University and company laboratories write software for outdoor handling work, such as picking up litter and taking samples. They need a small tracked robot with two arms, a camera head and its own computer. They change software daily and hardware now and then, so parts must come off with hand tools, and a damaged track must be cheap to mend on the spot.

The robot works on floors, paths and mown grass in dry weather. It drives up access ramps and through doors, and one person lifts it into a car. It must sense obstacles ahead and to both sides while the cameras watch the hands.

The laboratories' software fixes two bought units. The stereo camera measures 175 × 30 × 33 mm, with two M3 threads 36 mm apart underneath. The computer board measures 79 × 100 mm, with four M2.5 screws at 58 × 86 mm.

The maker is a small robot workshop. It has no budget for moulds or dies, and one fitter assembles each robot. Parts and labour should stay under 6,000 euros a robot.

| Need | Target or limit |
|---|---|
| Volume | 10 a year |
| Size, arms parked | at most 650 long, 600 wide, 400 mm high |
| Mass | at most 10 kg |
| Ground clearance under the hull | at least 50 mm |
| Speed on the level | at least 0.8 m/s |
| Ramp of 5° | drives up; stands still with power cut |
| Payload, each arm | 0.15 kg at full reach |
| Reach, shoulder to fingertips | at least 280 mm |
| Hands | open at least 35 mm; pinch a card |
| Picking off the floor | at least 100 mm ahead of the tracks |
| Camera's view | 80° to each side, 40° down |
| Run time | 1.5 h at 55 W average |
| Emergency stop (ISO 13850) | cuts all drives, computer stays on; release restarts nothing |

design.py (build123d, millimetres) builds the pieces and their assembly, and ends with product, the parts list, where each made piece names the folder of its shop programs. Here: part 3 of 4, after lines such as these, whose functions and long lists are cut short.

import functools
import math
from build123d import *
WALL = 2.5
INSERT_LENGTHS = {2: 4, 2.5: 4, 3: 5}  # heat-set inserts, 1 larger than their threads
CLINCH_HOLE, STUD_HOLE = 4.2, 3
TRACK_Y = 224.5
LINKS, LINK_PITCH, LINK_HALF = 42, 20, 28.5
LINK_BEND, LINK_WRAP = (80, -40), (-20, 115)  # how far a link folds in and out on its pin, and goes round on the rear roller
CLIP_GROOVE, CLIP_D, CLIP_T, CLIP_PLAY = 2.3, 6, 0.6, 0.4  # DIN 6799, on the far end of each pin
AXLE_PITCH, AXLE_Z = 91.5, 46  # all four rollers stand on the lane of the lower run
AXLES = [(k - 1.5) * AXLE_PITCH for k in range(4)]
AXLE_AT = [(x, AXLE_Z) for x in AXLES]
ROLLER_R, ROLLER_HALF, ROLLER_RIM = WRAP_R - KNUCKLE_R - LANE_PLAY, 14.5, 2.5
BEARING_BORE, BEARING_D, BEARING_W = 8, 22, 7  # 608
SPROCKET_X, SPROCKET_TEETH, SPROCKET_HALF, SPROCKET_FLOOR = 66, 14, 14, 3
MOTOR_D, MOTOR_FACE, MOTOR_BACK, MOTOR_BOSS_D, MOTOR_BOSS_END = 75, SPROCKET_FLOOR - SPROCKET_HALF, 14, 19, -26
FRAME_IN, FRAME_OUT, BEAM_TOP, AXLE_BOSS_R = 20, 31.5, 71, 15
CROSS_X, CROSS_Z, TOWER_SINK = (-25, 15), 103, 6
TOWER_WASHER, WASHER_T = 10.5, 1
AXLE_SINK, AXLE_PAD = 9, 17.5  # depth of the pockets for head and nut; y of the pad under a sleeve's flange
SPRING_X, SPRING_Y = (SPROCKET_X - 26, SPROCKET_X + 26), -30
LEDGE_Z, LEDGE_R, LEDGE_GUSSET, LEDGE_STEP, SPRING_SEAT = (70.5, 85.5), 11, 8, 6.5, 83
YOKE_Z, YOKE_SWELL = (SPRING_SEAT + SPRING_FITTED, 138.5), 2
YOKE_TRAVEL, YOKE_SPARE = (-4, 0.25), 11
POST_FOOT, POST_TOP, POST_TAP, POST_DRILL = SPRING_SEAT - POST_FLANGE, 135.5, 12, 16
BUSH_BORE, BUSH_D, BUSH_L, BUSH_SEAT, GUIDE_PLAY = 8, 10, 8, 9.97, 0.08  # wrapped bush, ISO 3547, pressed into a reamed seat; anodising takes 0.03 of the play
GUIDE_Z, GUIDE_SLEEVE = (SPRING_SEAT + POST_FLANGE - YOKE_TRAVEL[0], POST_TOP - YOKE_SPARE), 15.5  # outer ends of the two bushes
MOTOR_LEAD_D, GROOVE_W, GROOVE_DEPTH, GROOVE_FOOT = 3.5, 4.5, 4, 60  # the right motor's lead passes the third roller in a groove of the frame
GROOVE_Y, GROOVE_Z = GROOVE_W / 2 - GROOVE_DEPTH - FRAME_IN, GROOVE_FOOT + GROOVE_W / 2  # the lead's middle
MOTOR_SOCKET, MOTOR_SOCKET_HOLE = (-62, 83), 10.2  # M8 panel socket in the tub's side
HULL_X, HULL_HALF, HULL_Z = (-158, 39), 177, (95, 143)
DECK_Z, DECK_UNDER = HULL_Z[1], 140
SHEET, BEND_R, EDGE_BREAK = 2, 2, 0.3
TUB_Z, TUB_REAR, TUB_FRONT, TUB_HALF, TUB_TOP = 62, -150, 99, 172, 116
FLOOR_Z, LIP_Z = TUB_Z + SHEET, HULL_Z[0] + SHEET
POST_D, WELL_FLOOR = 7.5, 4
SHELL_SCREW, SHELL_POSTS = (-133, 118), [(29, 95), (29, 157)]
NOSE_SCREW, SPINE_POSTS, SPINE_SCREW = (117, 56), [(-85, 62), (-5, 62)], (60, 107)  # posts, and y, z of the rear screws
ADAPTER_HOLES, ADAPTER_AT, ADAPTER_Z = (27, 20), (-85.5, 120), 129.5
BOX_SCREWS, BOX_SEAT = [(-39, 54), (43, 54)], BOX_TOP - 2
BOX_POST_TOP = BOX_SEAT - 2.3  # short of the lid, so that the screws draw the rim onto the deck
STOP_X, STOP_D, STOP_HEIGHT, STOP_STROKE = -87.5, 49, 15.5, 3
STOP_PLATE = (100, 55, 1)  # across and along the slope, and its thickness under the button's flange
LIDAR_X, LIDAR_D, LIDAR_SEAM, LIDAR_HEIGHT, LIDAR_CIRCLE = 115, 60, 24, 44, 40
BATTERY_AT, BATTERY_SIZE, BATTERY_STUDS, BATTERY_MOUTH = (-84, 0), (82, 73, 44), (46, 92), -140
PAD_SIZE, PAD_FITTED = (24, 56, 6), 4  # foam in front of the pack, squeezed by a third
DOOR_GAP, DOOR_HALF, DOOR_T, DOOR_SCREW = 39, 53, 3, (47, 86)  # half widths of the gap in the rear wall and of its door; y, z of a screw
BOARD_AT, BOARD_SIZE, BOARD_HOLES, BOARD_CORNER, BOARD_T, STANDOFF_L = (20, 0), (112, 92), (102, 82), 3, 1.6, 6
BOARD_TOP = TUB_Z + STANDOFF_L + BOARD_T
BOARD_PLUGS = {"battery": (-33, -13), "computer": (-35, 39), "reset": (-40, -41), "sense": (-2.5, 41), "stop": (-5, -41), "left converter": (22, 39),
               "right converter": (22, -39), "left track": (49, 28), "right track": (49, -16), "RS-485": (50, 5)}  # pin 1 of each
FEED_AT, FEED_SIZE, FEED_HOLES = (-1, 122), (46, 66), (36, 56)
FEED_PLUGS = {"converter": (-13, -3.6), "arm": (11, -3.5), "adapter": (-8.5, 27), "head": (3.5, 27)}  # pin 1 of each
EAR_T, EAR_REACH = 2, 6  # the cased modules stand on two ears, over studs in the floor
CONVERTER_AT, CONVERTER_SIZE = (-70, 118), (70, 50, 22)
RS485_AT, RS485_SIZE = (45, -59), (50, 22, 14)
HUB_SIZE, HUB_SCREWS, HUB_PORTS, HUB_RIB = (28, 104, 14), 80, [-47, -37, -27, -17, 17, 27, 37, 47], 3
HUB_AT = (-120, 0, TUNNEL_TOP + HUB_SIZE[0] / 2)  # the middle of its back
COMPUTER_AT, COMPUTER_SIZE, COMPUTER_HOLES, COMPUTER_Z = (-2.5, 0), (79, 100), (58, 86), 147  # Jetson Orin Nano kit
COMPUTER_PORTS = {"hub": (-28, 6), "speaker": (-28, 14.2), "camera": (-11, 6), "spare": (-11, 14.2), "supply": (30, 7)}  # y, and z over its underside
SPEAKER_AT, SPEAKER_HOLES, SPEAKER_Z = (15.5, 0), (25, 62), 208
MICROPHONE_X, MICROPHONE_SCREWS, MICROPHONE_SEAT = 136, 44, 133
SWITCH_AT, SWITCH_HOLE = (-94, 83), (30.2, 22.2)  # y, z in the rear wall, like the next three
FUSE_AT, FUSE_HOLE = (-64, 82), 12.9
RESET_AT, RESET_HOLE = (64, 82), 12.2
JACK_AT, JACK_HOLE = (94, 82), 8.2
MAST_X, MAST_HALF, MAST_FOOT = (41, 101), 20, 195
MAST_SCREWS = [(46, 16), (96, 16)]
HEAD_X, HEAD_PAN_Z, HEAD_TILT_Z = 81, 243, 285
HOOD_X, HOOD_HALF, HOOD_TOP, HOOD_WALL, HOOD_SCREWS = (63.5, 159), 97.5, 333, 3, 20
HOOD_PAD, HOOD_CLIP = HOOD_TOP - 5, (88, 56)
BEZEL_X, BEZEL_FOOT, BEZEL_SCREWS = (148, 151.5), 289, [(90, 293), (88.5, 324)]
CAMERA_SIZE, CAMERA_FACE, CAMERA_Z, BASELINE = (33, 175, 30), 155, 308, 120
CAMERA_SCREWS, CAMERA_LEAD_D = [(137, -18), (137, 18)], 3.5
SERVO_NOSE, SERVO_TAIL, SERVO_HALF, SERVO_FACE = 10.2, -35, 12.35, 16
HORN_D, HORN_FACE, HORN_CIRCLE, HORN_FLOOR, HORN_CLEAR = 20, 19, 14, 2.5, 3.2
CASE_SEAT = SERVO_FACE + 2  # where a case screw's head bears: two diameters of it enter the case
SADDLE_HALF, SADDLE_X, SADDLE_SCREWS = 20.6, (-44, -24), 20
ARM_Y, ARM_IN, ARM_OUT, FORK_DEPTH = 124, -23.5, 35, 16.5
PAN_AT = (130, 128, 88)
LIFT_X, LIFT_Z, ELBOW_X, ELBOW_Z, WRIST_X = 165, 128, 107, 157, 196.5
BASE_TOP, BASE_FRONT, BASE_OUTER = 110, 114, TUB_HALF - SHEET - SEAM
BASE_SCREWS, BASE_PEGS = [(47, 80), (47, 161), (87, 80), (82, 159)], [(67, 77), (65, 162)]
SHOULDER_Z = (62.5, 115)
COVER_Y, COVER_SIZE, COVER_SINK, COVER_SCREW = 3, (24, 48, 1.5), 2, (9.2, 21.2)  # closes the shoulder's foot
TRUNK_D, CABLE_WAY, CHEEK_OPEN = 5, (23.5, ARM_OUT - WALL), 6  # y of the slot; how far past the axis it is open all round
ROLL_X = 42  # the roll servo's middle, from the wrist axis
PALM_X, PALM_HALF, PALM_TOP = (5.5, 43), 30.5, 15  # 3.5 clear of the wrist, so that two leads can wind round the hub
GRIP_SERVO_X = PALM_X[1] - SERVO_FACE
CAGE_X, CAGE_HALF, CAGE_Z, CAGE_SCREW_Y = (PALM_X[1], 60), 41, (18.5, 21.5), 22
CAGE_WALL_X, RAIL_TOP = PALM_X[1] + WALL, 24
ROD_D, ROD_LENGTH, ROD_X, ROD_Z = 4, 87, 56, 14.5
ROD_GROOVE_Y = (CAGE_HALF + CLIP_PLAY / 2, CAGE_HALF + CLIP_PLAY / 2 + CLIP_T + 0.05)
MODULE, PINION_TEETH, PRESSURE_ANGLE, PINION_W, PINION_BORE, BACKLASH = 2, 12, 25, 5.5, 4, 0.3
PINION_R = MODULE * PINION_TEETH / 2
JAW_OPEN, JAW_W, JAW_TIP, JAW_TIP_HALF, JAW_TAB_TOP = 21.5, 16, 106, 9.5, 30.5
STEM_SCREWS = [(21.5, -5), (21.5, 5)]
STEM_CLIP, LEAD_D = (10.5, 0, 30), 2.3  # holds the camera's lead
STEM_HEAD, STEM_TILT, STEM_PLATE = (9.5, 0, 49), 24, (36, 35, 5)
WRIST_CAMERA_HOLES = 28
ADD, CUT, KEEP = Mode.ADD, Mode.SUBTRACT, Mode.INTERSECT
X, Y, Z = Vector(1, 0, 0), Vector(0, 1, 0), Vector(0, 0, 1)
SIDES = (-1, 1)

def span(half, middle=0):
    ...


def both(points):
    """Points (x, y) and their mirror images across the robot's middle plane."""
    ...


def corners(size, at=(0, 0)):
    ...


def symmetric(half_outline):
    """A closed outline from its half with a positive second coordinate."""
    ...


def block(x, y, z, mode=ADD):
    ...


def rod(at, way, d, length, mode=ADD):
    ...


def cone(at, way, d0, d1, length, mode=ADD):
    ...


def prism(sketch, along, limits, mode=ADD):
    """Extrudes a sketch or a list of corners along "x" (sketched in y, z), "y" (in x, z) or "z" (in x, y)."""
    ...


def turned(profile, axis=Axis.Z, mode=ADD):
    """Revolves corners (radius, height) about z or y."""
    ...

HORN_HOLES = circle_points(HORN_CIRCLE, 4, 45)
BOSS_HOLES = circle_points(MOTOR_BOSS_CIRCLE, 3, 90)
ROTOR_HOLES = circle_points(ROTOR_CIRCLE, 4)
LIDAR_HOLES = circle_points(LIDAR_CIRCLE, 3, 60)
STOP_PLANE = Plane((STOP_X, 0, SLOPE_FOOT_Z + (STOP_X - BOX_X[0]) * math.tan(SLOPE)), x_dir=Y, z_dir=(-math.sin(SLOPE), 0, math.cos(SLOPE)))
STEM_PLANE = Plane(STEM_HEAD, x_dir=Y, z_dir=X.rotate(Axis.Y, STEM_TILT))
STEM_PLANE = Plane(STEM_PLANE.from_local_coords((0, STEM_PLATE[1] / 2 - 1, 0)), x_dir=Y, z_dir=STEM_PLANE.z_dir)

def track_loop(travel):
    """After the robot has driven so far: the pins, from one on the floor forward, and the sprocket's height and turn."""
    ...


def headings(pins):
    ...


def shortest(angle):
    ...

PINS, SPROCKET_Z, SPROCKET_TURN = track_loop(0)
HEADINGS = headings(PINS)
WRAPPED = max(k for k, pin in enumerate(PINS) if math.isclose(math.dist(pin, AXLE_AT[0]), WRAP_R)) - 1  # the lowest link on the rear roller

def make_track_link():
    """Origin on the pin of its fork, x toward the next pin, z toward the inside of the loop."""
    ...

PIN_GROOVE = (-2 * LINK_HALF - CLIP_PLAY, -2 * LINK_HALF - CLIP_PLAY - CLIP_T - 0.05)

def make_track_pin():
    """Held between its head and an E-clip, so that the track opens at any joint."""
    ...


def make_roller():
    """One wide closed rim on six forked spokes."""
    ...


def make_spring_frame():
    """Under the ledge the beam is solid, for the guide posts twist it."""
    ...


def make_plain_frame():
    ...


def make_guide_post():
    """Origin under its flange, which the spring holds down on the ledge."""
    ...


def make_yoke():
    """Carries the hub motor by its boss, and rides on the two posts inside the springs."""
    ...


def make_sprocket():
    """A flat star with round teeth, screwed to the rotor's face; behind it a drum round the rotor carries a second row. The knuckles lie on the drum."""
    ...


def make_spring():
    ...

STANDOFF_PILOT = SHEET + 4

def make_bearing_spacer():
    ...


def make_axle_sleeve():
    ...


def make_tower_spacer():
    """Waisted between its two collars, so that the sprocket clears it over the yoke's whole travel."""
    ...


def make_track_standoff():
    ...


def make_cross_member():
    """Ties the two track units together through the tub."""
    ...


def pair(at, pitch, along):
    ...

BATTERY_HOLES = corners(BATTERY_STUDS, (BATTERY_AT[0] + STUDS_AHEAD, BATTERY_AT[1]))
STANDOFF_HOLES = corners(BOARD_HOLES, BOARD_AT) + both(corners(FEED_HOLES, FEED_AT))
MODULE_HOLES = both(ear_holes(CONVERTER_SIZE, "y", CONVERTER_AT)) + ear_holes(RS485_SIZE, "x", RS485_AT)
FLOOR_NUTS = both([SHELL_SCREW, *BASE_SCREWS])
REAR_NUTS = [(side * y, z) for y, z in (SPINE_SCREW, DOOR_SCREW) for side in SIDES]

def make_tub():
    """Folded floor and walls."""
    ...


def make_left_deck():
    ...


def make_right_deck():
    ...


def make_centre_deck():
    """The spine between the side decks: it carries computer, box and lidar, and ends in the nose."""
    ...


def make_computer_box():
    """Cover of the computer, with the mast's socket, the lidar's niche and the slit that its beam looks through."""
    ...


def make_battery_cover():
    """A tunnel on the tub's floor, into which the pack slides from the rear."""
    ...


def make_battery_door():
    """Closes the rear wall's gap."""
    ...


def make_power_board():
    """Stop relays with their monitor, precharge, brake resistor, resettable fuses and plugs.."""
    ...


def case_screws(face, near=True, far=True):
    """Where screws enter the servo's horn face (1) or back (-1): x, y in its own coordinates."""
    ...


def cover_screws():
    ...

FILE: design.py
def panel_unit(d, length, head_d, head_h):
    """A threaded barrel with a head on the panel's face, z = 0, and two tabs behind."""
    with BuildPart() as part:
        rod((0, 0, 0), -Z, d, length)
        turned([(0, 0), (head_d / 2, 0), (head_d / 2, head_h, 1), (0, head_h)])
        for side in SIDES:
            block(span(1.4), span(0.4, side * d / 4), (-length - 6, -length))
    return part.part


def make_fuse_holder():
    return panel_unit(12.7, 36, 17, 14)


def make_reset_button():
    """Drawn as one piece."""
    return panel_unit(12, 16, 14, 2)


def make_charge_socket():
    with BuildPart() as part:
        turned([(0, -13), (3.25, -13), (3.25, -8), (4, -8), (4, 0), (5, 0), (5, 2), (2.8, 2), (2.8, -7), (0, -7)])
    return part.part


def make_motor_socket():
    """M8 panel socket, IEC 61076-2-104; z = 0 is the panel's face."""
    with BuildPart() as part:
        turned([(0, -12), (5, -12), (5, 0), (6.5, 0), (6.5, 3), (4, 3), (4, -4), (2.7, -4), (2.7, 2.5), (0, 2.5)])
    return part.part


def make_motor_plug():
    """Angled, as it sits in its socket; the lead leaves along x."""
    with BuildPart() as part:
        turned([(2.8, -3.1), (3.25, -3.1), (3.25, 7.6), (6.25, 7.6), (6.25, 21.75, 4), (0, 21.75), (0, 3.5), (2.8, 3.5)])
        rod((0, 0, 15.5), X, 11, 24)
    return part.part


def make_motor_plug_ring():
    """The plug's captive coupling screw."""
    return ring(6.7, (8, -3.5, 3), (10, 3, 7.5))

# ======================================================================== standard parts

def hexagon(across_flats, z, mode=ADD):
    with BuildSketch(mode=Mode.PRIVATE) as sketch:
        RegularPolygon(across_flats / 2, 6, major_radius=False)
    prism(sketch.sketch, "z", z, mode)


def cap_screw(d, length):
    """ISO 4762."""
    head, key = {2: (3.8, 1.5), 2.5: (4.5, 2), 5: (8.5, 4), 8: (13, 6)}[d]
    with BuildPart() as part:
        rod((0, 0, 0), -Z, d, length)
        rod((0, 0, 0), Z, head, d)
        hexagon(key, (0.45 * d, d), CUT)
    return part.part


def button_screw(length, d=3):
    """ISO 7380."""
    k = d / 3
    with BuildPart() as part:
        turned([(0, -length), (d / 2, -length), (d / 2, 0), (2.85 * k, 0), (2.85 * k, 0.25 * k), (2.3 * k, k, k), (1.3 * k, 1.65 * k), (0, 1.65 * k)])
        hexagon({3: 2, 5: 3}[d], (0.6 * k, 1.65 * k), CUT)
    return part.part


def tapping_screw(d, length):
    """ISO 7049."""
    head, high = {2.2: (4.2, 1.8), 2.9: (5.5, 2.4)}[d]
    with BuildPart() as part:
        turned([(0, -length), (0.1 * d, -length), (d / 2, 0.8 * d - length), (d / 2, 0), (head / 2, 0), (head / 2, high, 0.5 * high), (0, high)])
        block(span(0.5 * d), span(0.25), (high / 2, high), CUT)
        block(span(0.25), span(0.5 * d), (high / 2, high), CUT)
    return part.part


def make_guide_bush():
    """ISO 3547; its joint is not drawn."""
    with BuildPart() as part:
        rod((0, 0, 0), Z, BUSH_D, BUSH_L)
        chamfer(part.edges().filter_by(GeomType.CIRCLE), 0.3)
        rod((0, 0, 0), Z, BUSH_BORE, BUSH_L, CUT)
    return part.part


def ring(bore_d, *steps):
    """Coaxial steps (diameter, z0, z1) round a bore."""
    with BuildPart() as part:
        for d, z0, z1 in steps:
            rod((0, 0, z0), Z, d, z1 - z0)
        rod((0, 0, -50), Z, bore_d, 100, CUT)
    return part.part


def insert(thread):
    return ring(thread, (thread + 1, -INSERT_LENGTHS[thread], 0))


def nut(d, across_flats, height, collar=0):
    with BuildPart() as part:
        hexagon(across_flats, (0, height))
        if collar:
            cone((0, 0, height), Z, 0.94 * across_flats, 0.8 * across_flats, collar)
        rod((0, 0, 0), Z, d, height + collar, CUT)
    return part.part


def make_clinch_stud():
    """Its flush head is not drawn."""
    with BuildPart() as part:
        rod((0, 0, 0), Z, STUD_HOLE, 10)
        chamfer(part.edges().group_by(Axis.Z)[-1], 0.35)
    return part.part


def e_clip(groove, outside):
    """DIN 6799; it opens toward +x."""
    throat, r = 0.43 * groove, outside / 2
    with BuildPart() as part:
        with BuildSketch():
            Circle(r)
            Circle(groove / 2, mode=CUT)
            Polygon(*symmetric([(0, throat), (throat, throat), (r, 0.6 * r)])[::-1], align=None, mode=CUT)
        extrude(amount=CLIP_T)
    return part.part


def make_thumb_screw():
    """DIN 464 M3 x 8."""
    with BuildPart() as part:
        turned([(0, -8), (1.5, -8), (1.5, 0), (3, 0), (3, 5), (6, 5), (6, 7.5), (0, 7.5)])
        with BuildSketch(Plane.XY.offset(5)):
            with PolarLocations(6, 24):
                Circle(0.35)
        extrude(amount=2.5, mode=CUT)
    return part.part


def make_clinch_standoff():
    with BuildPart() as part:
        rod((0, 0, 0), Z, CLINCH_HOLE, STANDOFF_L)
        rod((0, 0, 0), Z, 3, STANDOFF_L, CUT)
    return part.part


# ======================================================================== where each copy goes, and in which order

PLACES, BODIES, JOINS = {}, {"chassis": []}, []
JOINTS, LOOPS, DRIVES, COUPLES, STOPS, SPRINGS, TOOLS, WHEELS = [], [], [], [], [], [], [], []
HANDS = {"right": -1, "left": 1}
HERE = Location()
SERVO_TORQUES = {"Servo case": (1, 2.9), "Lift servo case": (1.57, 4.9)}  # rated and stall, N m: STS3215 and STS3250


def facing(at, way, x_dir=None):
    return Location(Plane(at, x_dir=x_dir, z_dir=way))


def point(frame, at=(0, 0, 0)):
    return list((frame * Pos(at)).position)


def direction(frame, way):
    return [round(v, 6) for v in (frame * Pos(way)).position - frame.position]


def copy(piece, place, body="chassis"):
    PLACES.setdefault(piece, []).append(place)
    BODIES.setdefault(body, []).append(name := f"{piece}-{len(PLACES[piece])}")
    return name


def put(names, way=None, travel=40):
    step = {"put": [names] if isinstance(names, str) else names}
    return step if way is None else {**step, "from": list(way), "travel": travel}


def built_aside(name, steps, way, travel):
    return [{"group": name, "steps": steps}, put("@" + name, way, travel)]


def fit(piece, frame, seats, way, body="chassis", travel=25, pressed_into=None, x_dir=None):
    """A step that puts a screw, nut or insert at each seat, coming from way; seats and way are given in frame."""
    names = [copy(piece, frame * facing(seat, way, x_dir), body) for seat in seats]
    if pressed_into:
        JOINS.extend([name, pressed_into, "press"] for name in names)  # clinch nuts are pressed; inserts are melted in
    return put(names, direction(frame, way), travel)


def at_height(points, z):
    return [(x, y, z) for x, y in points]


def joint(name, kind, on, moves, at, axis, limits=None, **more):
    JOINTS.append({"name": name, "type": kind, "on": on, "moves": moves, "at": list(at), "axis": list(axis), **({"range": list(limits)} if limits else {}), **more})


def servo(name, place, on, moves, axis, limits, case_on_parent=True, case="Servo case", output="Servo output"):
    """A servo and the joint that it drives; both kinds run at 45 rpm on 12 V."""
    case_body, horn_body = (on, moves) if case_on_parent else (moves, on)
    unit = [copy(case, place, case_body), copy(output, place, horn_body)]
    rated, peak = SERVO_TORQUES[case]
    joint(name, "hinge", on, moves, place.position, axis, limits)
    DRIVES.append({"joint": name, "by": unit, "rated": rated, "peak": peak, "speed": 270, "brake": False})
    return unit


def case_screwing(place, body, faces=SIDES, near=False, far=True, screws="Tapping screw 2.2x6.5"):
    return [fit(screws, place, at_height(case_screws(face, near, far), face * CASE_SEAT), face * Z, body) for face in faces]


def horn_screwing(place, body, faces=SIDES):
    return [fit("Horn screw, thread lock", place, at_height(HORN_HOLES, face * (HORN_FACE + HORN_FLOOR)), face * Z, body) for face in faces]


def saddled_servo(name, unit, place, body, holder="Servo saddle", **screwing):
    """The group of a servo in its saddle."""
    saddle_copy = copy(holder, place, body)
    back = SADDLE_X[0] if holder == "Servo saddle" else HEAD_TILT_Z - HOOD_PAD
    seats = pair((0, 0), SADDLE_SCREWS, "y") if holder == "Servo saddle" else corners((HOOD_SCREWS, HOOD_SCREWS))
    return {"group": name, "steps": [put(saddle_copy), fit("Insert M3", place, [(back, y, z) for y, z in seats], -X, body, 10, saddle_copy),
                                     put(unit, direction(place, X), 30), *case_screwing(place, body, **screwing)]}


def sleeved_frame(piece, unit, side):
    """A frame, and the steps that press its four axle sleeves in from the inner face."""
    frame = copy(piece, unit)
    sleeves = [copy("Axle sleeve", unit * facing((x, side * ROLLER_HALF, z), side * Y)) for x, z in AXLE_AT]
    JOINS.extend([name, frame, "press"] for name in sleeves)
    return frame, [put(frame), put(sleeves, -side * Y, 15)]


def link_body(hand, k):
    return f"{hand} link {k % LINKS + 1}"


def driven(travel):
    """The joints of both tracks after the robot has driven so far."""
    pins, height, sprocket_turn = track_loop(travel)
    turned_by = [shortest(old - new) for old, new in zip(HEADINGS, headings(pins))]
    move = {"roll": travel}
    for hand in HANDS:
        move |= {f"{hand} track": SPROCKET_TURN - sprocket_turn, f"{hand} yoke": height - SPROCKET_Z}
        move |= {link_body(hand, k): turned_by[k] - (0 if k == WRAPPED else turned_by[k - 1]) for k in range(LINKS)}
    return move


def track_unit(hand):
    """Both units are alike, with their springs toward the robot's right."""
    unit, yoke_body, wheel_body = Pos(0, HANDS[hand] * TRACK_Y, 0), f"{hand} yoke", f"{hand} sprocket"
    frame, steps = sleeved_frame("Spring frame", unit, -1)
    guides = [(x, SPRING_Y) for x in SPRING_X]
    posts = fit("Guide post", unit, at_height(guides, POST_FOOT), Z, travel=20, pressed_into=frame)
    steps += [posts,
              fit("Axle nut", unit, [(x, AXLE_SINK - FRAME_OUT, z) for x, z in AXLE_AT], -Y, travel=15, x_dir=X)]
    rollers = []  # they go in after the drive, for the third one covers the clips of the motor's lead
    for k, (x, z) in enumerate(AXLE_AT, 1):
        body, hub = f"{hand} roller {k}", unit * Pos(x, 0, z)
        roller = copy("Roller", hub, body)
        seats = {side: hub * facing((0, side * (ROLLER_HALF - BEARING_W), 0), side * Y) for side in SIDES}
        rings = {side: [copy("Bearing outer ring", seats[side], body), copy("Bearing inner ring", seats[side])] for side in SIDES}
        JOINS.extend([rings[side][0], roller, "press"] for side in SIDES)
        spacer = copy("Bearing spacer", hub * facing((0, BEARING_W - ROLLER_HALF, 0), Y))
        rollers += built_aside(body, [put(roller), put(rings[-1], -Y, 15), put(spacer, Y, 30), put(rings[1], Y, 15)], Y, 40)
        joint(body, "hinge", "chassis", body, hub.position, Y)
        WHEELS.append([body, roller])

    axle = unit * Pos(SPROCKET_X, 0, SPROCKET_Z)
    wheel = axle * Rot(0, -SPROCKET_TURN, 0)
    yoke, sprocket = copy("Yoke", unit, yoke_body), copy("Sprocket", wheel, wheel_body)
    motor = [copy("Hub motor stator", axle, yoke_body), copy("Hub motor rotor", wheel, wheel_body)]
    springs = [copy("Spring", unit * Pos(x, SPRING_Y, SPRING_SEAT)) for x in SPRING_X]
    steps += [put([copy("Tower spacer", unit * facing((x, TOWER_SINK - FRAME_OUT, CROSS_Z), Y)) for x in CROSS_X], Y, 20), put(springs, Z, 60)]
    bushes = [fit("Guide bush", unit, at_height(guides, z - side * BUSH_L), side * Z, yoke_body, pressed_into=yoke) for z, side in zip(GUIDE_Z, SIDES)]
    steps += built_aside(f"{hand} drive", [
        put(motor), put(sprocket, -Y, 45), fit("Screw M3x8, thread lock", wheel, [(x, -SPROCKET_HALF, z) for x, z in ROTOR_HOLES], -Y, wheel_body),
        *built_aside(f"{hand} bushed yoke", [put(yoke), *bushes], -Y, 20),
        fit("Motor screw, thread lock", axle, [(x, MOTOR_BOSS_END - 10, z) for x, z in BOSS_HOLES], -Y, yoke_body)], Z, 80)
    steps += [fit("Guide screw, thread lock", unit, at_height(guides, POST_TOP), Z), *rollers,
              *built_aside(f"{hand} plain frame", sleeved_frame("Plain frame", unit, 1)[1], Y, 30),
              fit("Axle screw", unit, [(x, FRAME_OUT - AXLE_SINK, z) for x, z in AXLE_AT], Y, travel=65)]
    joint(yoke_body, "slide", "chassis", yoke_body, point(unit, (SPROCKET_X, SPRING_Y, SPROCKET_Z)), Z, YOKE_TRAVEL)
    joint(f"{hand} track", "hinge", yoke_body, wheel_body, axle.position, Y)
    SPRINGS.extend({"copy": name, "from": ["chassis", point(unit, (x, SPRING_Y, SPRING_SEAT))], "to": [yoke_body, point(unit, (x, SPRING_Y, YOKE_Z[0]))]}
                   for name, x in zip(springs, SPRING_X))
    DRIVES.append({"joint": f"{hand} track", "by": motor, "rated": 0.55, "peak": 1.1, "speed": 1200, "brake": False})

    # Each link carries the pin of its fork; the last pin goes in with the yoke pressed down.
    links, pins, clips = [], [], []
    for k, ((x, z), heading) in enumerate(zip(PINS, HEADINGS)):
        place, body = unit * Pos(x, 0, z) * Rot(0, -heading, 0), link_body(hand, k)
        links.append(copy("Track link", place, body))
        pins.append(copy("Track pin", place * facing((0, -LINK_HALF, 0), -Y), body))
        clips.append(copy("Track clip", unit * facing((x, -LINK_HALF - PIN_GROOVE[0], z), Y, -Z), body))
        steps.append(put(links[-1], direction(place, -Z), 25))
    steps += [put(pins, -Y, 65), put(clips, Z, 6)]

    # The loop is a closed chain. It is counted from the link that lies on the rear roller and turns about its axle, until it lifts off
    first, hinges = link_body(hand, WRAPPED), [point(unit, (x, 0, z)) for x, z in PINS]
    joint(first, "hinge", "chassis", first, point(unit, (AXLES[0], 0, AXLE_Z)), Y, LINK_WRAP, limp=True)
    for k in (*range(WRAPPED + 1, LINKS), *range(WRAPPED)):
        bend = shortest(HEADINGS[k] - HEADINGS[k - 1])
        joint(link_body(hand, k), "hinge", link_body(hand, k - 1), link_body(hand, k), hinges[k], Y, [round(bend - a, 1) for a in LINK_BEND], limp=True)
    LOOPS.append({"between": [link_body(hand, WRAPPED - 1), first], "at": hinges[WRAPPED], "axis": list(Y)})
    top = max(range(LINKS), key=lambda k: PINS[k][1])
    STOPS.extend({"joint": yoke_body, "at": at, "between": meet} for at, meet in zip(YOKE_TRAVEL, ([yoke, posts["put"][0]], [sprocket, links[top]])))
    return {"group": f"{hand} track unit", "steps": steps}


def gripper(hand, horn, wrist_horn_place):
    """Steps that build a gripper on the roll horn."""
    palm, pinion_body = f"{hand} gripper", f"{hand} pinion"
    base = copy("Gripper base", horn, palm)
    stem_plane = horn * Location(STEM_PLANE) * Pos(0, 0, -STEM_PLATE[2])
    steps = built_aside(f"{hand} wrist camera", [
        put(copy("Camera stem", horn, palm)), put(copy("Wrist camera", stem_plane, palm), direction(stem_plane, -Z), 25),
        fit("Tapping screw 2.2x6.5", stem_plane, at_height(corners((WRIST_CAMERA_HOLES, WRIST_CAMERA_HOLES)), -1.6), -Z, palm)], Z, 20)
    steps = built_aside(f"{hand} palm", [
        put(base), fit("Insert M3", horn, [(PALM_X[1], side * CAGE_SCREW_Y, 0) for side in SIDES], X, palm, 10, base), *steps,
        fit("Tapping screw 2.2x9.5", horn, at_height(STEM_SCREWS, PALM_TOP - 2), -Z, palm, 55)], X, 20)
    steps += horn_screwing(wrist_horn_place, palm, [1])

    place = horn * facing((GRIP_SERVO_X, 0, 0), X, Z)
    unit = servo(f"{hand} grip", place, palm, pinion_body, X, (0, math.degrees(JAW_OPEN / PINION_R)), output="Servo horn")
    frame = copy("Gripper frame", horn, palm)
    steps += built_aside(f"{hand} jaw drive", [put(frame), put(unit, -X, 20), *case_screwing(place, palm, [1])], X, 45)
    steps.append(fit("Screw M3x8, thread lock", horn, [(CAGE_WALL_X, side * CAGE_SCREW_Y, 0) for side in SIDES], X, palm))
    pinion = copy("Pinion", place * Pos(0, 0, HORN_FACE) * Rot(0, 0, 45), pinion_body)
    steps += [put(pinion, X, 30), fit("Screw M3x8, thread lock", place, at_height(HORN_HOLES, HORN_FACE + PINION_W), Z, pinion_body)]
    for side, which in ((1, "left"), (-1, "right")):
        body = f"{hand} gripper's {which} jaw"
        finger = copy("Finger", horn * Rot(90 - 90 * side, 0, 0), body)
        steps.append(put(finger, X, 30))
        joint(body, "slide", palm, body, point(horn, (ROD_X, side * JAW_OPEN, 0)), -side * Y, (0, JAW_OPEN))
        COUPLES.append({"follows": body, "drive": f"{hand} grip", "ratio": math.radians(PINION_R), "between": [finger, pinion]})
    rods = [copy("Guide rod", horn * facing((ROD_X, 0, side * ROD_Z), Y), palm) for side in SIDES]
    clips = [copy("Rod clip", horn * facing((ROD_X, end * ROD_GROOVE_Y[0], side * ROD_Z), end * Y, -X), palm) for side in SIDES for end in SIDES]
    TOOLS.append({"on": finger, "at": point(horn, (JAW_TIP - 10, -JAW_OPEN, 0)), "payload_kg": 0.15})
    return steps + [put(rods, -Y, 90), put(clips, X, 8)]


def down_wells(wells, foot, top):
    return fit("Screw M3x8, thread lock", HERE, at_height(wells, foot + WELL_FLOOR), Z, travel=top - foot + 10)


def arm(hand):
    """Built from the base outward. The driven horns of the three pitch joints face the robot's middle."""
    side, title = HANDS[hand], hand.capitalize()
    shoulder, upper, fore, wrist = (f"{hand} {link}" for link in ("shoulder", "upper arm", "forearm", "wrist"))
    lift_at, elbow_at, wrist_at = (LIFT_X, side * ARM_Y, LIFT_Z), (ELBOW_X, side * ARM_Y, ELBOW_Z), (WRIST_X, side * ARM_Y, ELBOW_Z)
    pan, lift, elbow = facing((PAN_AT[0], side * PAN_AT[1], PAN_AT[2]), Z, X), facing(lift_at, -side * Y, Z), facing(elbow_at, -side * Y, Z)
    pitch, roll = facing(wrist_at, -side * Y, X), facing((WRIST_X + ROLL_X, side * ARM_Y, ELBOW_Z), X, -side * Y)

    # Each range is the joint's own; poses in which the arm would meet itself, the hull or the head are barred by the controller
    base = copy(f"{title} arm base", HERE)
    steps = [put(base), put(servo(f"{hand} shoulder pan", pan, "chassis", shoulder, side * Z, (-90, 75)), X, 30), *case_screwing(pan, "chassis"),
             put(copy(f"{title} shoulder", Pos(lift_at), shoulder), X, 30), *horn_screwing(pan, shoulder)]
    lift_servo = servo(f"{hand} shoulder lift", lift, shoulder, upper, Y, (0, 180), case="Lift servo case", output="Lift servo output")
    steps += [saddled_servo(f"{hand} lift servo", lift_servo, lift, shoulder, screws="Screw M2x6, thread lock"),
              put(f"@{hand} lift servo", Z, 45), fit("Screw M3x8, thread lock", lift, [(SADDLE_X[0] - 3, 0, s * SADDLE_SCREWS / 2) for s in SIDES], -X, shoulder),
              put(copy(f"{title} upper arm", Pos(lift_at), upper), Z, 35), *horn_screwing(lift, upper),
              put(servo(f"{hand} elbow", elbow, upper, fore, -Y, (0, 170)), Z, 30), *case_screwing(elbow, upper)]
    steps += built_aside(f"{hand} forearm with servo", [
        put(copy(f"{title} forearm", Pos(elbow_at), fore)),
        saddled_servo(f"{hand} pitch servo", servo(f"{hand} wrist pitch", pitch, fore, wrist, Y, (-90, 90)), pitch, fore), put(f"@{hand} pitch servo", X, 40),
        fit("Screw M3x8, thread lock", pitch, [(SADDLE_X[0] - 3, 0, s * SADDLE_SCREWS / 2) for s in SIDES], -X, fore, 45)], Z, 35)
    steps += horn_screwing(elbow, fore)
    steps += built_aside(f"{hand} wrist with servo", [
        put(copy(f"{title} wrist", Pos(wrist_at), wrist)),
        put(servo(f"{hand} wrist roll", roll, wrist, f"{hand} gripper", X, (-150, 150), output="Servo horn"), side * Y, 55),
        *case_screwing(roll, wrist, [-1], near=True, far=False)], X, 35)
    steps += horn_screwing(pitch, wrist) + gripper(hand, Pos(WRIST_X + ROLL_X + HORN_FACE, side * ARM_Y, ELBOW_Z), roll)
    cover_z = SHOULDER_Z[0] + COVER_SINK
    cover = facing((LIFT_X, side * (ARM_Y + COVER_Y), cover_z + COVER_SIZE[2] / 2), side * Z, X)
    steps += [put(copy("Shoulder cover", cover, shoulder), -Z, 10),
              fit("Tapping screw 2.2x6.5", HERE, [(LIFT_X + u, side * (ARM_Y + COVER_Y + v), cover_z) for u, v in cover_screws()], -Z, shoulder)]
    return [*built_aside(f"{hand} arm", steps, Z, 60), down_wells([(x, side * y) for x, y in BASE_SCREWS], FLOOR_Z, BASE_TOP)]


def mast_and_head():
    pan, tilt = facing((HEAD_X, 0, HEAD_PAN_Z), Z, X), facing((HEAD_X, 0, HEAD_TILT_Z), -Y, -Z)
    mast = copy("Mast", HERE)
    steps = [put(mast), fit("Insert M3", HERE, at_height(both(MAST_SCREWS), MAST_FOOT), -Z, travel=10, pressed_into=mast),
             put(servo("head pan", pan, "chassis", "neck", Z, (-90, 90)), -Z, 75), *case_screwing(pan, "chassis", [1], near=True),
             put(copy("Neck", pan * Pos(0, 0, HORN_FACE), "neck"), Z, 15), *horn_screwing(pan, "neck", [1]),
             saddled_servo("tilt servo", servo("head tilt", tilt, "neck", "head", Y, (-30, 45), case_on_parent=False), tilt, "head", "Tilt bracket"),
             put("@tilt servo", Z, 35), *horn_screwing(tilt, "neck"),
             put(copy("Hood", HERE, "head"), Z, 60),
             fit("Screw M3x8, thread lock", HERE, at_height(corners((HOOD_SCREWS, HOOD_SCREWS), (HEAD_X, 0)), HOOD_PAD + 3), Z, "head")]
    steps += built_aside("camera in its bezel", [
        put(copy("Camera bezel", HERE, "head")), put(copy("Stereo camera", Pos(CAMERA_FACE, 0, CAMERA_Z), "head"), X, 40),
        fit("Screw M3x8, thread lock", HERE, at_height(CAMERA_SCREWS, BEZEL_FOOT), -Z, "head")], X, 45)
    steps.append(fit("Tapping screw 2.2x9.5", HERE, [(BEZEL_X[0] + 2, side * y, z) for y, z in BEZEL_SCREWS for side in SIDES], X, "head"))
    return built_aside("mast and head", steps, Z, 30)


def hang(piece, at, z, holes, screws="Tapping screw 2.9x9.5"):
    return [put(copy(piece, Pos(*at, z)), -Z, 25), fit(screws, HERE, at_height(holes, z - 1.6), -Z)]


def computer_box():
    box, panel = copy("Computer box", HERE), Location(STOP_PLANE)
    plate, seat = copy("Stop plate", panel), panel * Pos(0, 0, STOP_PLATE[2])
    JOINS.append([plate, box, "glue"])
    button = [copy("Stop button", seat), copy("Stop button cap", seat, "stop button")]
    joint("stop button", "slide", "chassis", "stop button", STOP_PLANE.origin, -STOP_PLANE.z_dir, (0, STOP_STROKE), holds_by=button)
    return built_aside("box", [
        put(box), put(plate, STOP_PLANE.z_dir, 20), put(button, STOP_PLANE.z_dir, 45), fit("Stop button nut", panel, [(0, 0, -WALL)], -Z, travel=45),
        *hang("Speaker", SPEAKER_AT, SPEAKER_Z, corners(SPEAKER_HOLES, SPEAKER_AT)),
        *mast_and_head(), fit("Screw M3x8, thread lock", HERE, at_height(both(MAST_SCREWS), MAST_FOOT - 3), -Z)], Z, 80)


def centre_deck():
    deck, lidar_place = copy("Centre deck", HERE), Pos(LIDAR_X, 0, DECK_Z)
    lidar = [copy("Lidar base", lidar_place), copy("Lidar head", lidar_place, "lidar head")]
    joint("lidar spin", "hinge", "chassis", "lidar head", lidar_place.position, Z)  # the unit's own motor turns it; no drive is listed
    return built_aside("centre deck with computer and lidar", [
        put(deck),
        fit("Insert M2.5", HERE, at_height(corners(COMPUTER_HOLES, COMPUTER_AT), COMPUTER_Z), Z, travel=10, pressed_into=deck),
        fit("Insert M2", HERE, at_height(both(BOX_SCREWS), BOX_POST_TOP), Z, travel=10, pressed_into=deck),
        put(copy("Computer", Pos(*COMPUTER_AT, COMPUTER_Z)), Z),
        fit("Computer screw, thread lock", HERE, at_height(corners(COMPUTER_HOLES, COMPUTER_AT), COMPUTER_Z + 1.6), Z),
        put(lidar, Z), fit("Screw M3x8, thread lock", lidar_place, at_height(LIDAR_HOLES, DECK_UNDER - DECK_Z), -Z),
        *hang("Microphone board", (MICROPHONE_X, 0), MICROPHONE_SEAT, pair((MICROPHONE_X, 0), MICROPHONE_SCREWS, "y"))], Z, 90)


def side_deck(hand):
    side = HANDS[hand]
    deck, at = copy(f"{hand.capitalize()} deck", HERE), (ADAPTER_AT[0], side * ADAPTER_AT[1])
    adapter = hang("Servo bus adapter", at, ADAPTER_Z, corners(ADAPTER_HOLES, at), "Tapping screw 2.9x6.5")
    return [*built_aside(f"{hand} deck with adapter", [put(deck), *adapter], Z, 90),
            down_wells([(SHELL_SCREW[0], side * SHELL_SCREW[1])], FLOOR_Z, DECK_Z)]


def panel_fitting(piece, nut_piece, at, way):
    """A unit that goes through a wall of the tub from outside, and its nut."""
    return [put(copy(piece, facing(at, way)), way, 50), fit(nut_piece, HERE, [Vector(at) - way * SHEET], -way, travel=45)]


def fitted_tub():
    """The tub takes its clinch hardware on the bench; from then on every screw and nut is driven from above or from a side."""
    tub = copy("Tub", HERE)
    switch = copy("Main switch", facing((TUB_REAR, *SWITCH_AT), -X, Z))
    JOINS.append([switch, tub, "snap"])
    clinched = [copy("Board standoff", Pos(x, y, TUB_Z)) for x, y in STANDOFF_HOLES] + [copy("Clinch stud", Pos(x, y, TUB_Z)) for x, y in BATTERY_HOLES + MODULE_HOLES]
    JOINS.extend([name, tub, "press"] for name in clinched)
    steps = [put(tub), put(clinched, -Z, 15),
             fit("Clinch nut", HERE, at_height(FLOOR_NUTS, TUB_Z) + at_height(both([NOSE_SCREW]), HULL_Z[0]), -Z, travel=10, pressed_into=tub),
             fit("Clinch nut", HERE, [(TUB_REAR + SHEET, y, z) for y, z in REAR_NUTS], X, travel=10, pressed_into=tub), put(switch, -X, 35),
             *panel_fitting("Fuse holder", "Fuse holder nut", (TUB_REAR, *FUSE_AT), -X), *panel_fitting("Reset button", "Reset button nut", (TUB_REAR, *RESET_AT), -X),
             *panel_fitting("Charge socket", "Socket nut", (TUB_REAR, *JACK_AT), -X)]
    for side in SIDES:
        steps += panel_fitting("Motor socket", "Motor socket nut", (MOTOR_SOCKET[0], side * TUB_HALF, MOTOR_SOCKET[1]), side * Y)
    tunnel, hub = copy("Battery cover", Pos(*BATTERY_AT, FLOOR_Z)), facing(HUB_AT, X, Z)
    pad = copy("Battery pad", facing((BATTERY_AT[0] + BATTERY_SIZE[0] / 2 + PAD_FITTED, BATTERY_AT[1], FLOOR_Z + BATTERY_SIZE[2] / 2), -X, Z))
    JOINS.append([pad, tunnel, "glue"])
    boards = [copy("Power board", Pos(*BOARD_AT, TUB_Z + STANDOFF_L)), *(copy("Feed board", Pos(x, y, TUB_Z + STANDOFF_L)) for x, y in both([FEED_AT]))]
    modules = [*(copy("Servo converter", Pos(x, y, FLOOR_Z)) for x, y in both([CONVERTER_AT])), copy("RS-485 adapter", Pos(*RS485_AT, FLOOR_Z))]
    return [*steps, put(boards, Z, 60), fit("Board screw, thread lock", HERE, at_height(STANDOFF_HOLES, BOARD_TOP), Z), put(modules, Z, 60),
            *built_aside("battery tunnel with hub", [
                put(tunnel), put(pad, -X, 110), put(copy("USB hub", hub), X, 20),
                fit("Screw M3x8, thread lock", hub, at_height(pair((0, 0), HUB_SCREWS, "y"), -HUB_RIB), -Z)], Z, 60),
            fit("Module nut", HERE, at_height(BATTERY_HOLES + MODULE_HOLES, FLOOR_Z + EAR_T), Z, x_dir=X)]


def whole_robot():
    """Each cross member is lowered between the walls, and a standoff's pilot is pushed into it from either side: the three then stay in line."""
    steps = fitted_tub()
    for x in CROSS_X:
        steps += [put(copy("Cross member", facing((x, 0, CROSS_Z), Y, Z)), Z, 30),
                  *(put(copy("Track standoff", facing((x, side * (TUB_HALF - STANDOFF_PILOT), CROSS_Z), side * Y)), side * Y, 20) for side in SIDES)]
    for hand, side in HANDS.items():
        seats = [Vector(x, side * (TRACK_Y + FRAME_OUT - TOWER_SINK), CROSS_Z) for x in CROSS_X]
        socket = facing((MOTOR_SOCKET[0], side * TUB_HALF, MOTOR_SOCKET[1]), side * Y, X)
        steps += [track_unit(hand), put(f"@{hand} track unit", side * Y, 40), fit("Tower washer", HERE, seats, side * Y),
                  fit("Tower screw, thread lock", HERE, [seat + side * Y * WASHER_T for seat in seats], side * Y, travel=110),
                  {**put([copy("Motor plug", socket), copy("Motor plug ring", socket)]), "path": [[0, side * 10, 0], [0, 0, 6], [0, side * 90, 0]]}]
    # Arms and hub are plugged in while the tub is open, and each deck's leads as it is lowered. The centre deck's rim holds down the
    # side decks' lugs; the computer's leads and the box's are plugged on top of the deck, with the box standing beside the robot
    return [*steps, *arm("right"), *arm("left"), *side_deck("right"), *side_deck("left"), *centre_deck(), down_wells(both([NOSE_SCREW]), LIP_Z, DECK_Z),
            fit("Screw M3x8, thread lock", HERE, [(TUB_REAR - WELL_FLOOR, side * SPINE_SCREW[0], SPINE_SCREW[1]) for side in SIDES], -X),
            *computer_box(), fit("Screw M2x6, thread lock", HERE, at_height(both(BOX_SCREWS), BOX_SEAT), Z),
            put(copy("Battery", Pos(*BATTERY_AT, FLOOR_Z)), -X, 120), put(copy("Battery door", HERE), -X, 45),
            fit("Thumb screw", HERE, [(TUB_REAR - DOOR_T, side * DOOR_SCREW[0], DOOR_SCREW[1]) for side in SIDES], -X)]


ORDER = whole_robot()


def copies(name, shape):
    return [place * shape for place in PLACES[name]]


# ======================================================================== harness
#
# Amps are: in use / every motor stalled, which the servos' own protection ends after 2 s.
# Rail    Source                                       Volts  Amps       Feeds
# VBAT    4S2P pack, panel fuse 30 A, main switch      14.8   4 / 43     AWG 12 and XT60 to J1; the pack gives 30 A, and 50 A for 5 s
# VCOMP   VBAT through F1 3.3 A                        14.8   1.2 / 1.7  computer with its fan (J2); the monitor's 3.3 V
# START   VBAT through F2 1.1 A and the reset (J9)     14.8   4 at first both coils and the precharge, each through the stop button (J7)
# VMID    VBAT through K1, 40 A                        14.8   3 / 41     K2, and K1's own coil through the stop button's first contact
# VDRV    VMID through K2, 40 A                        14.8   3 / 41     tracks and converters; K2's own coil through the second contact
# tracks  VDRV through F3, F4 3.3 A (J3, J4)           14.8   0.7 / 2.7  a hub motor each, by an M8 plug, 4 A; driver and encoder answer on RS-485 (J8)
# V12     a 25 A converter a side, 18 A in (J5, J6)    12     1 / 20.4   AWG 14 and XT60 to its feed board
# VARM    V12 through the feed board's F1 9 A (J2)     12     1 / 17.7   MR30 plug and AWG 18 trunk; five servos at 2.7 A, the lift at 4.2 A
# VLIGHT  V12 through the feed board's F2 3.3 A        12     0.1 / 2.7  bus adapter (J3); head pan on the right side, head tilt on the left (J4)
# USB     computer, and the hub on it                  5      1.8        stereo camera and speaker (direct); lidar, wrist cameras, microphones, three adapters
# charge  socket, straight to the pack's own lead      16.8   2          fused 3 A in the pack
# No servo's current passes another's 3 A plug: each has its own AWG 22 tap from the trunk, and the lift has two. Each holds its own
# driver and encoder, and each lead ends in a keyed plug. The fuses on the boards reset themselves; the panel fuse is changed from outside.
# The stop button opens K1 and K2, either of which cuts the drives alone, and only the reset button closes them again. Two buffered 3.3 V
# lines (J10) tell the computer whether the drives are live and whether both relays have dropped; it then drops its commands.
# No drive has a holding brake, for neither the hub motor nor the servos are sold with one. While the drives are live, each hub motor holds its
# place on its encoder, on up to 17 degrees at its rated torque. With the relays open a resistor lies across the
# track motors' rail: it ends the coasting on the level in about 0.2 m, but from 5 degrees the robot creeps downhill, at under 0.4 m/s on 10.
# It is a machine for level ground and short ramps, and is parked across the fall.
# The arm's leads bend at most 90 degrees either way on each pitch axis, and slide in their ways; a loop in the arm's base holds the pan's
# slack. The roll joint winds its two thin leads round the gripper's hub, in the gap behind the palm.
# A flat lead is drawn as one line of its thickness, and a plug as the straight run that its grip takes

CABLES = []
TAP_D, USB_D, USB3_D, POWER_D, RED = 1.6, 2.6, 3.5, 4.5, "red rubber"
PLUG_GRIP, BARREL_GRIP = 30, 35  # a straight USB-A plug, and the computer's supply plug


def cable(d, *way, side=1, finish="black rubber"):
    """way: points (x, y, z), or (x, y, z, heading), each on the body last named before it; side -1 mirrors it to the right."""
    body, points = "chassis", []
    for item in way:
        if isinstance(item, str):
            body = item
        else:
            points.append((body, Vector(*item[:3]), item[3:]))
    legs = [(b - a).normalized() for (_, a, _), (_, b, _) in zip(points, points[1:])]
    headings = [given[0] if given else (a + b).normalized() for (*_, given), a, b in zip(points, legs[:1] + legs, legs + legs[-1:])]
    CABLES.append({"d": d, "finish": finish, "through": [[body, *([round(v, 3) for v in (u.X, side * u.Y, u.Z)] for u in (at, heading))]
                                                        for (body, at, _), heading in zip(points, headings)]})

def bends(radius, *turns):
    """A cable's way in straight runs from point to point, with each corner rounded."""
    turns = [Vector(at) for at in turns]
    legs = [(b - a).normalized() for a, b in zip(turns, turns[1:])]
    way = [(*turns[0], legs[0])]
    for at, before, after in zip(turns[1:], legs, legs[1:]):
        half = math.radians(before.get_angle(after)) / 2
        reach, bulge = radius * math.tan(half), radius / math.cos(half) - radius
        way += [(*(at - before * reach), before), (*(at + (after - before).normalized() * bulge), (before + after).normalized()), (*(at + after * reach), after)]
    return [*way, (*turns[-1], legs[-1])]


def lead(d, *turns, **more):
    """A cable on the chassis, bent to three diameters at each corner."""
    cable(d, *bends(3 * d, *turns), **more)


def power_plug(name, dx=0, dy=0, high=10):
    """A lead's first two points, rising through its plug on the power board."""
    x, y = BOARD_AT[0] + BOARD_PLUGS[name][0] + dx, BOARD_AT[1] + BOARD_PLUGS[name][1] + dy
    return [(x, y, BOARD_TOP), (x, y, BOARD_TOP + high)]


def feed_plug(name, side, dx=0, dy=0):
    """The same on a feed board. The right one is not mirrored, so its y is given as seen from the left."""
    x, y = FEED_AT[0] + FEED_PLUGS[name][0] + dx, FEED_AT[1] + side * (FEED_PLUGS[name][1] + dy)
    return [(x, y, BOARD_TOP), (x, y, BOARD_TOP + 24)]


def hub_port(k, beyond):
    """A lead's last two points, running back into the hub: a corner so far beyond the plug's grip, and the port."""
    x, y, z = HUB_AT[0] + HUB_SIZE[2], HUB_PORTS[k], HUB_AT[2]
    return [(x + PLUG_GRIP + beyond, y, z), (x, y, z)]


def computer_port(name, beyond):
    """The same, running forward into the computer."""
    x, (y, z) = COMPUTER_AT[0] - COMPUTER_SIZE[0] / 2, COMPUTER_PORTS[name]
    return [(x - (BARREL_GRIP if name == "supply" else PLUG_GRIP) - beyond, y, COMPUTER_Z + z), (x, y, COMPUTER_Z + z)]


def arm_harness(hand):
    side = HANDS[hand]
    shoulder, upper, fore, wrist, palm = (f"{hand} {link}" for link in ("shoulder", "upper arm", "forearm", "wrist", "gripper"))
    r, thin, tap = 3 * TRUNK_D, 3 * LEAD_D, 3 * TAP_D
    y, y_camera = ARM_Y + CABLE_WAY[0] + TRUNK_D / 2 + 0.3, ARM_Y + CABLE_WAY[1] - LEAD_D / 2 - 0.5
    splice = (WRIST_X + FORK_DEPTH + 0.5, y, ELBOW_Z)

    def upper_arm_way(y):
        """From the lift axis to the elbow's, one bend's radius clear of each."""
        return [(LIFT_X - r, y, LIFT_Z, -X), *bends(r, (LIFT_X - 35, y, LIFT_Z - 1.5), (ELBOW_X, y, LIFT_Z - 1.5), (ELBOW_X, y, ELBOW_Z - r))]

    def forearm_way(y):
        return [(ELBOW_X + r, y, ELBOW_Z, X), (150, y, ELBOW_Z + 6, X), (WRIST_X - r, y, ELBOW_Z, X)]

    def backward(way):
        return [(*at, -heading) for *at, heading in reversed(way)]

    # the trunk, from the feed board to its last splice in the wrist
    cable(TRUNK_D, *bends(17, (24, 122, 72), (84, 122, 72), (80, 86, 73), (36, 92, 78), (40, 146, 80), (85, 146, 73.5), (106, 146, 73.5)),
          shoulder, *bends(r, (148, 146, 73.5), (LIFT_X, y, 73.5), (LIFT_X, y, LIFT_Z - r)),
          upper, *upper_arm_way(y), fore, *forearm_way(y), wrist, (WRIST_X + r, y, ELBOW_Z, X), (*splice, X), side=side)
    # its taps: pan, lift (both sockets), elbow, pitch, roll, grip
    cable(TAP_D, *bends(tap, (42, 122, 72), (56, 123, 66), (113, 123, 66), (113, 123, 77)), side=side)
    for x in span(5, LIFT_X):
        cable(TAP_D, shoulder, *bends(tap, (LIFT_X, y, 92), (x, 149, 100), (x, 149, 111), (x, 135, 111)), side=side)
    cable(TAP_D, upper, *bends(tap, (121, y, 126.5), (102, 149, 127), (102, 149, 140), (102, 135, 140)), side=side)
    cable(TAP_D, fore, *bends(tap, (150, y, ELBOW_Z + 6), (165, 149, 152), (179.5, 149, 152), (179.5, 135, 152)), side=side)
    cable(TAP_D, wrist, *bends(tap, splice, (218.5, y, ELBOW_Z), (218.5, 141, 162), (227.5, 141, 162)), side=side)
    cable(TAP_D, wrist, *bends(tap, splice, (218.5, y, ELBOW_Z), (218, 109.5, 158), (230, 109.5, 159)),
          (238, 109, 160.5), (246.5, 106.5, 164), (253, 101, 164.5), (255.5, 93, 158), (255, 91, 143), (255, 98, 129), palm, (257.5, 111, 125),
          (260.5, 118, 132), (265.5, 119, 138), (272, 119, 140), side=side)
    # wrist camera to the hub
    cable(LEAD_D, palm, (250.5, 123, 211), (255, 124.5, 205), (262, 125, 197.5), (265.5, 124, 192), (270.5, 123, 180), (270, 117.5, 175), wrist, (263.5, 106.5, 176),
          (250, 96, 175), (237.5, 92, 168.5), (233.5, 91.5, 157), (242, 93.5, 150), (251, 96.5, 155), (249.5, 101.5, 166), (240, 106, 167),
          *bends(thin, (228, 105, 157), (218.5, 105, 153), (218.5, y_camera, 153), (WRIST_X + 11, y_camera, 155.5)),
          fore, *backward(forearm_way(y_camera)), upper, *backward(upper_arm_way(y_camera)),
          shoulder, *bends(thin, (LIFT_X, y_camera, LIFT_Z - r), (LIFT_X, y_camera, 104), (159, y_camera, 95), (159, 148.5, 78.5), (148, 146, 78.5)),
          "chassis", *bends(17, (106, 146, 78.5), (85, 146, 78.5), (46, 146, 90), (46, 92, 99), (82, 92, 99), (82, 128, 92), (40, 128, 86), (38, 76, 84), (-33, 68, 84),
                            (-45, 48, 112), *hub_port(5, 18)), side=side)
    # power board to converter to feed board; feed board to the bus adapter, with a loop to lift the deck by; adapter to hub
    cable(3.5, *power_plug("left converter", 3.6, high=24), (40, 50, 111), (20, 70, 117), (0, 81, 107.5), (-11, 87.5, 88.5), (-22.5, 101.5, 79), (-35, 105, 76),
          side=side, finish=RED)
    cable(3.5, (-35, 134, 76), (-19.5, 139.5, 75.5), (0, 147.5, 91.5), (1, 140, 104.5), (-6, 128.5, 106), *feed_plug("converter", side, dy=3.6)[::-1], side=side,
          finish=RED)
    cable(LEAD_D, *feed_plug("adapter", side, 2.5), (-8, 119, 119), (-34, 120, 124), (-44.5, 141, 119), (-37.5, 152.5, 105), (-37.5, 141, 95), (-49.5, 124, 112.5),
          (-58.5, 120.5, 122.5), (-68.5, 120, 125), side=side)
    lead(USB_D, (-102.5, 120, 126), (-123, 120, 126), (-123, 96, 120), (-44, 84, 120), (-44, 50, 121), *hub_port(6, 28), side=side)
    # feed board to an in-line plug in the box, for one of the head's servos
    cable(LEAD_D, *feed_plug("head", side, 2.5), (3, 122, 122), (-14, 112, 130), (-26, 82, 128), (-38, 66, 126), (-53, 58, 138), (-52, 54, 164), (-29.5, 44, 184),
          (-2, 44, 178), side=side)


arm_harness("right")
arm_harness("left")
# supply: pack, fuse, switch, board and back; charge socket; computer. The pack's two plugs lie in line, behind the door
PACK_REAR = BATTERY_AT[0] - BATTERY_SIZE[0] / 2
lead(POWER_D, (PACK_REAR, -2, 90), (-140, -2, 90), (-140, -46, 90), (-110, -46, 85), (-110, -60.5, 82), finish=RED)
cable(POWER_D, (-110, -67.5, 82), (-116, -77.5, 83), (-124, -88, 85), finish=RED)
lead(POWER_D, (-124, -100, 86), (-114, -92, 106), (-62, -74, 114), (-46, -6, 116), *power_plug("battery", dy=7.2, high=47)[::-1], finish=RED)
lead(POWER_D, (PACK_REAR, 4, 97), (-140, 4, 97), (-140, -47, 97), (-50, -47, 98), (-26, -42, 120), *power_plug("battery", high=47)[::-1])
lead(3, (-137, 94, 82), (-116, 94, 84), (-116, 74, 95), (-138, 48, 94), (-138, 18, 94), (PACK_REAR, 18, 94))
lead(3, *power_plug("computer", 2, high=48), (-62, 55, 129), (-62, 52, 158), (-87, 52, 158), *computer_port("supply", 10), finish=RED)
# reset button, stop button and the computer's two inputs
lead(2.5, (-128, 64, 82), (-112, 64, 82), (-92, 50, 84), (-30, 50, 84), (-30, -22, 90), *power_plug("reset", 1.25, high=22)[::-1])
lead(3, *power_plug("stop", 3.75, high=18), (0, -38, 96), (0, -38, 131), (-53, -38, 132), (-53, -38, 178), (-66, -26, 176), (-68, -5, 166))
lead(2.5, *power_plug("sense", 2.5, high=18), (2, 44, 96), (2, 44, 129), (-53, 40, 129), (-53, 43, 168), (-11, 44, 168), (-11, 44, 149))
# tracks: each motor to its plug on the hull's side, each socket to the board, and the board to the RS-485 adapter
IN_GROOVE, LOOP_Y = GROOVE_Y - TRACK_Y, -265.5  # between the right motor and the first clip, a loop holds the slack for the yoke's spare rise
RIGHT_MOTOR_WAY = bends(11, (SPROCKET_X, -245, SPROCKET_Z), (SPROCKET_X, LOOP_Y, SPROCKET_Z), (SPROCKET_X, LOOP_Y, 96), (SPROCKET_X, IN_GROOVE, 93),
                        (SPROCKET_X, IN_GROOVE, GROOVE_Z), (12, IN_GROOVE, GROOVE_Z), (2, IN_GROOVE, 79), (-5, -222, 82), (-8, -187.5, 83), (-38, -187.5, 83))
cable(MOTOR_LEAD_D, "right yoke", *RIGHT_MOTOR_WAY[:4], "chassis", *RIGHT_MOTOR_WAY[4:])
cable(MOTOR_LEAD_D, "left yoke", (66, 198.5, 126), (66, 190, 123), (66, 182.5, 115), "chassis", (61.5, 179.5, 99), (48, 178, 89.5), (24, 180, 86), (0, 185, 83.5),
      (-20, 187.5, 83), (-38, 187.5, 83))
cable(3, (-62, 160, 83), (-60.5, 151, 85.5), (-50, 132, 92), (-26, 104, 92.5), (16, 72, 92), (50, 44, 100.5), (65, 27, 97.5),
      *power_plug("left track", dy=-6, high=16)[::-1])
cable(3, (-62, -160, 83), (-60.5, -151, 85.5), (-50, -132, 92), (-26, -104, 92.5), (16, -72, 92), (50, -48, 100.5), (65.5, -27.5, 97.5),
      *power_plug("right track", dy=-6, high=16)[::-1])
cable(2.5, *power_plug("RS-485", dy=-2.5), (72, -2, 94), (78, -24, 102.5), (67.5, -50, 96.5), (60.5, -58, 84), (59, -59, 76))
lead(USB_D, (31, -59, 76), (31, -59, 104), (31, -20, 124), (10, -17, 124.5), *hub_port(3, 20)[1:])
# hub to computer; lidar, microphones, speaker
lead(USB3_D, *computer_port("hub", 11)[::-1], (-83, -51, 156), (-60, -49, 156), *hub_port(0, 16))
lead(USB_D, (115, 0, 146), (115, 0, 124), (40, 26, 128), (-20, 50, 137), (-52, 49, 135), *hub_port(7, 10))
lead(USB_D, (130, 8, 132), (100, 10, 132), (40, 17, 131), *hub_port(4, 30))
lead(USB_D, (15.5, -26, 199), (15.5, -44, 199), (-50, -46, 192), (-84, -46, 176), *computer_port("speaker", 12))
# head: pan servo, tilt servo, stereo camera. Between the clips on mast and hood hang about 190 mm of lead; the farthest look takes 185
cable(LEAD_D, (-2, -44, 178), (22, -30, 177.5), (42, -2, 181), (53, 0, 194), (58.5, -3, 208), (63, -5, 220), (64, -5, 230))
cable(LEAD_D, (-2, 44, 178), (22, 28, 178), (40, 7, 184), (48.5, 5.5, 196), (48, 5.5, 210.5), (43, 6, 220), (37.5, 5.5, 229), (38.5, 6, 240.5), (38.35, 6, 250),
      (38.35, 6, 258), "neck", (38, 6, 274.5), (44, 26, 286), (56, 52, 276), "head", (76, 80, 274), (88, 89, 300), (88, 80.5, 322), (88, 69, 327.5), (88, 60, 327.35),
      (88, 52, 327.35), (88, 43, 327.5), (87.5, 33, 320), (86, 28, 305.5), (86, 20, 301.5), (86, 12, 302))
cable(CAMERA_LEAD_D, *bends(3 * CAMERA_LEAD_D, *computer_port("camera", 22)[::-1], (-94, -17, 177), (-45, -21, 195), (-12, -15, 187)), (20, -6, 183.5),
      (38, -5, 184), (50, -5, 193), (50.5, -5, 207.5), (45.5, -4.5, 217), (38, -5.5, 228), (37.5, -6, 239.5), (37.75, -6, 250), (37.75, -6, 258), "neck", (38, -6, 276.5),
      (43.5, -22.5, 291), (56, -52, 276), "head", (76, -80, 274), (88, -90.5, 300.5), (88, -81, 321.5), (88, -69.5, 326.5), (88, -60, 326.75), (88, -52, 326.75),
      (88, -40.5, 327), (92.5, -30.5, 323), (107.5, -26, 311), (122, -30, 308))


# ======================================================================== the product

SHELL, FRAME, TRACK, GLOSS = "#3a4854 plastic", "#1f2932 plastic", "#2c2e32 plastic", "#0d161c plastic"
TURNED, STRONG = "aluminium 6061-T6", "aluminium 7075-T6"
SERVO = "serial bus servo STS3215, 12 V, steel gears 1:345, 12-bit magnetic encoder, 2.9 N m stall"
LIFT_SERVO = "serial bus servo STS3250, 12 V, aluminium case, steel gears 1:345, 12-bit magnetic encoder, 4.9 N m stall"
MOTOR_PLUG = "M8 angled plug, 4 poles, 4 A, screw terminals"
HUB_MOTOR = "brushless hub motor DDSM315 with driver, bearings and 4096-count encoder, 12 to 24 V, 0.55 N m, 200 rpm, RS-485"
LIDAR = "rotating lidar scanner with its own motor, 12 m, USB, 5 V 1.5 W"
STOP = "emergency stop button 22 mm, red flat head, latching, twist release, 2 NC"


def made(name, finish, material="PA12"):
    return {name: {"folder": name.lower().replace(" ", "_"), "material": material, "finish": finish}}


def unit(name, grams, finish, threads=()):
    return {"bought": name, "grams": grams, "finish": finish, **({"threads": threads} if threads else {})}


def screw(size):
    return {"bought": size, "finish": "blackened steel"}


def tapped(d, pitch, mouths, depth):
    return [{"male": False, "d": d, "pitch": pitch, "from": list(at), "to": list(Vector(at) + depth)} for at in mouths]


def barrel(d, pitch, z0, z1):
    return [{"male": True, "d": d, "pitch": pitch, "from": [0, 0, z0], "to": [0, 0, z1]}]


def horn_threads(faces):
    return [t for face in faces for t in tapped(3, 0.5, at_height(HORN_HOLES, face * HORN_FACE), Z * face * (SERVO_FACE + 0.1 - HORN_FACE))]


def arms(**angles):
    return {f"{hand} {name.replace('_', ' ')}": angle for name, angle in angles.items() for hand in HANDS}


if __name__ == "__main__":
    assembly = Compound(children=[
        *copies("Track link", make_track_link()),  # Track link
        *copies("Track pin", make_track_pin()),  # Track pin
        *copies("Roller", make_roller()),  # Roller
        *copies("Spring frame", make_spring_frame()),  # Spring frame
        *copies("Plain frame", make_plain_frame()),  # Plain frame
        *copies("Yoke", make_yoke()),  # Yoke
        *copies("Sprocket", make_sprocket()),  # Sprocket
        *copies("Spring", make_spring()),  # Spring
        *copies("Guide post", make_guide_post()),  # Guide post
        *copies("Bearing spacer", make_bearing_spacer()),  # Bearing spacer
        *copies("Axle sleeve", make_axle_sleeve()),  # Axle sleeve
        *copies("Tower spacer", make_tower_spacer()),  # Tower spacer
        *copies("Track standoff", make_track_standoff()),  # Track standoff
        *copies("Cross member", make_cross_member()),  # Cross member
        *copies("Tub", make_tub()),  # Tub
        *copies("Left deck", make_left_deck()),  # Left deck
        *copies("Right deck", make_right_deck()),  # Right deck
        *copies("Centre deck", make_centre_deck()),  # Centre deck
        *copies("Computer box", make_computer_box()),  # Computer box
        *copies("Battery cover", make_battery_cover()),  # Battery cover
        *copies("Battery door", make_battery_door()),  # Battery door
        *copies("Power board", make_power_board()),  # Power board
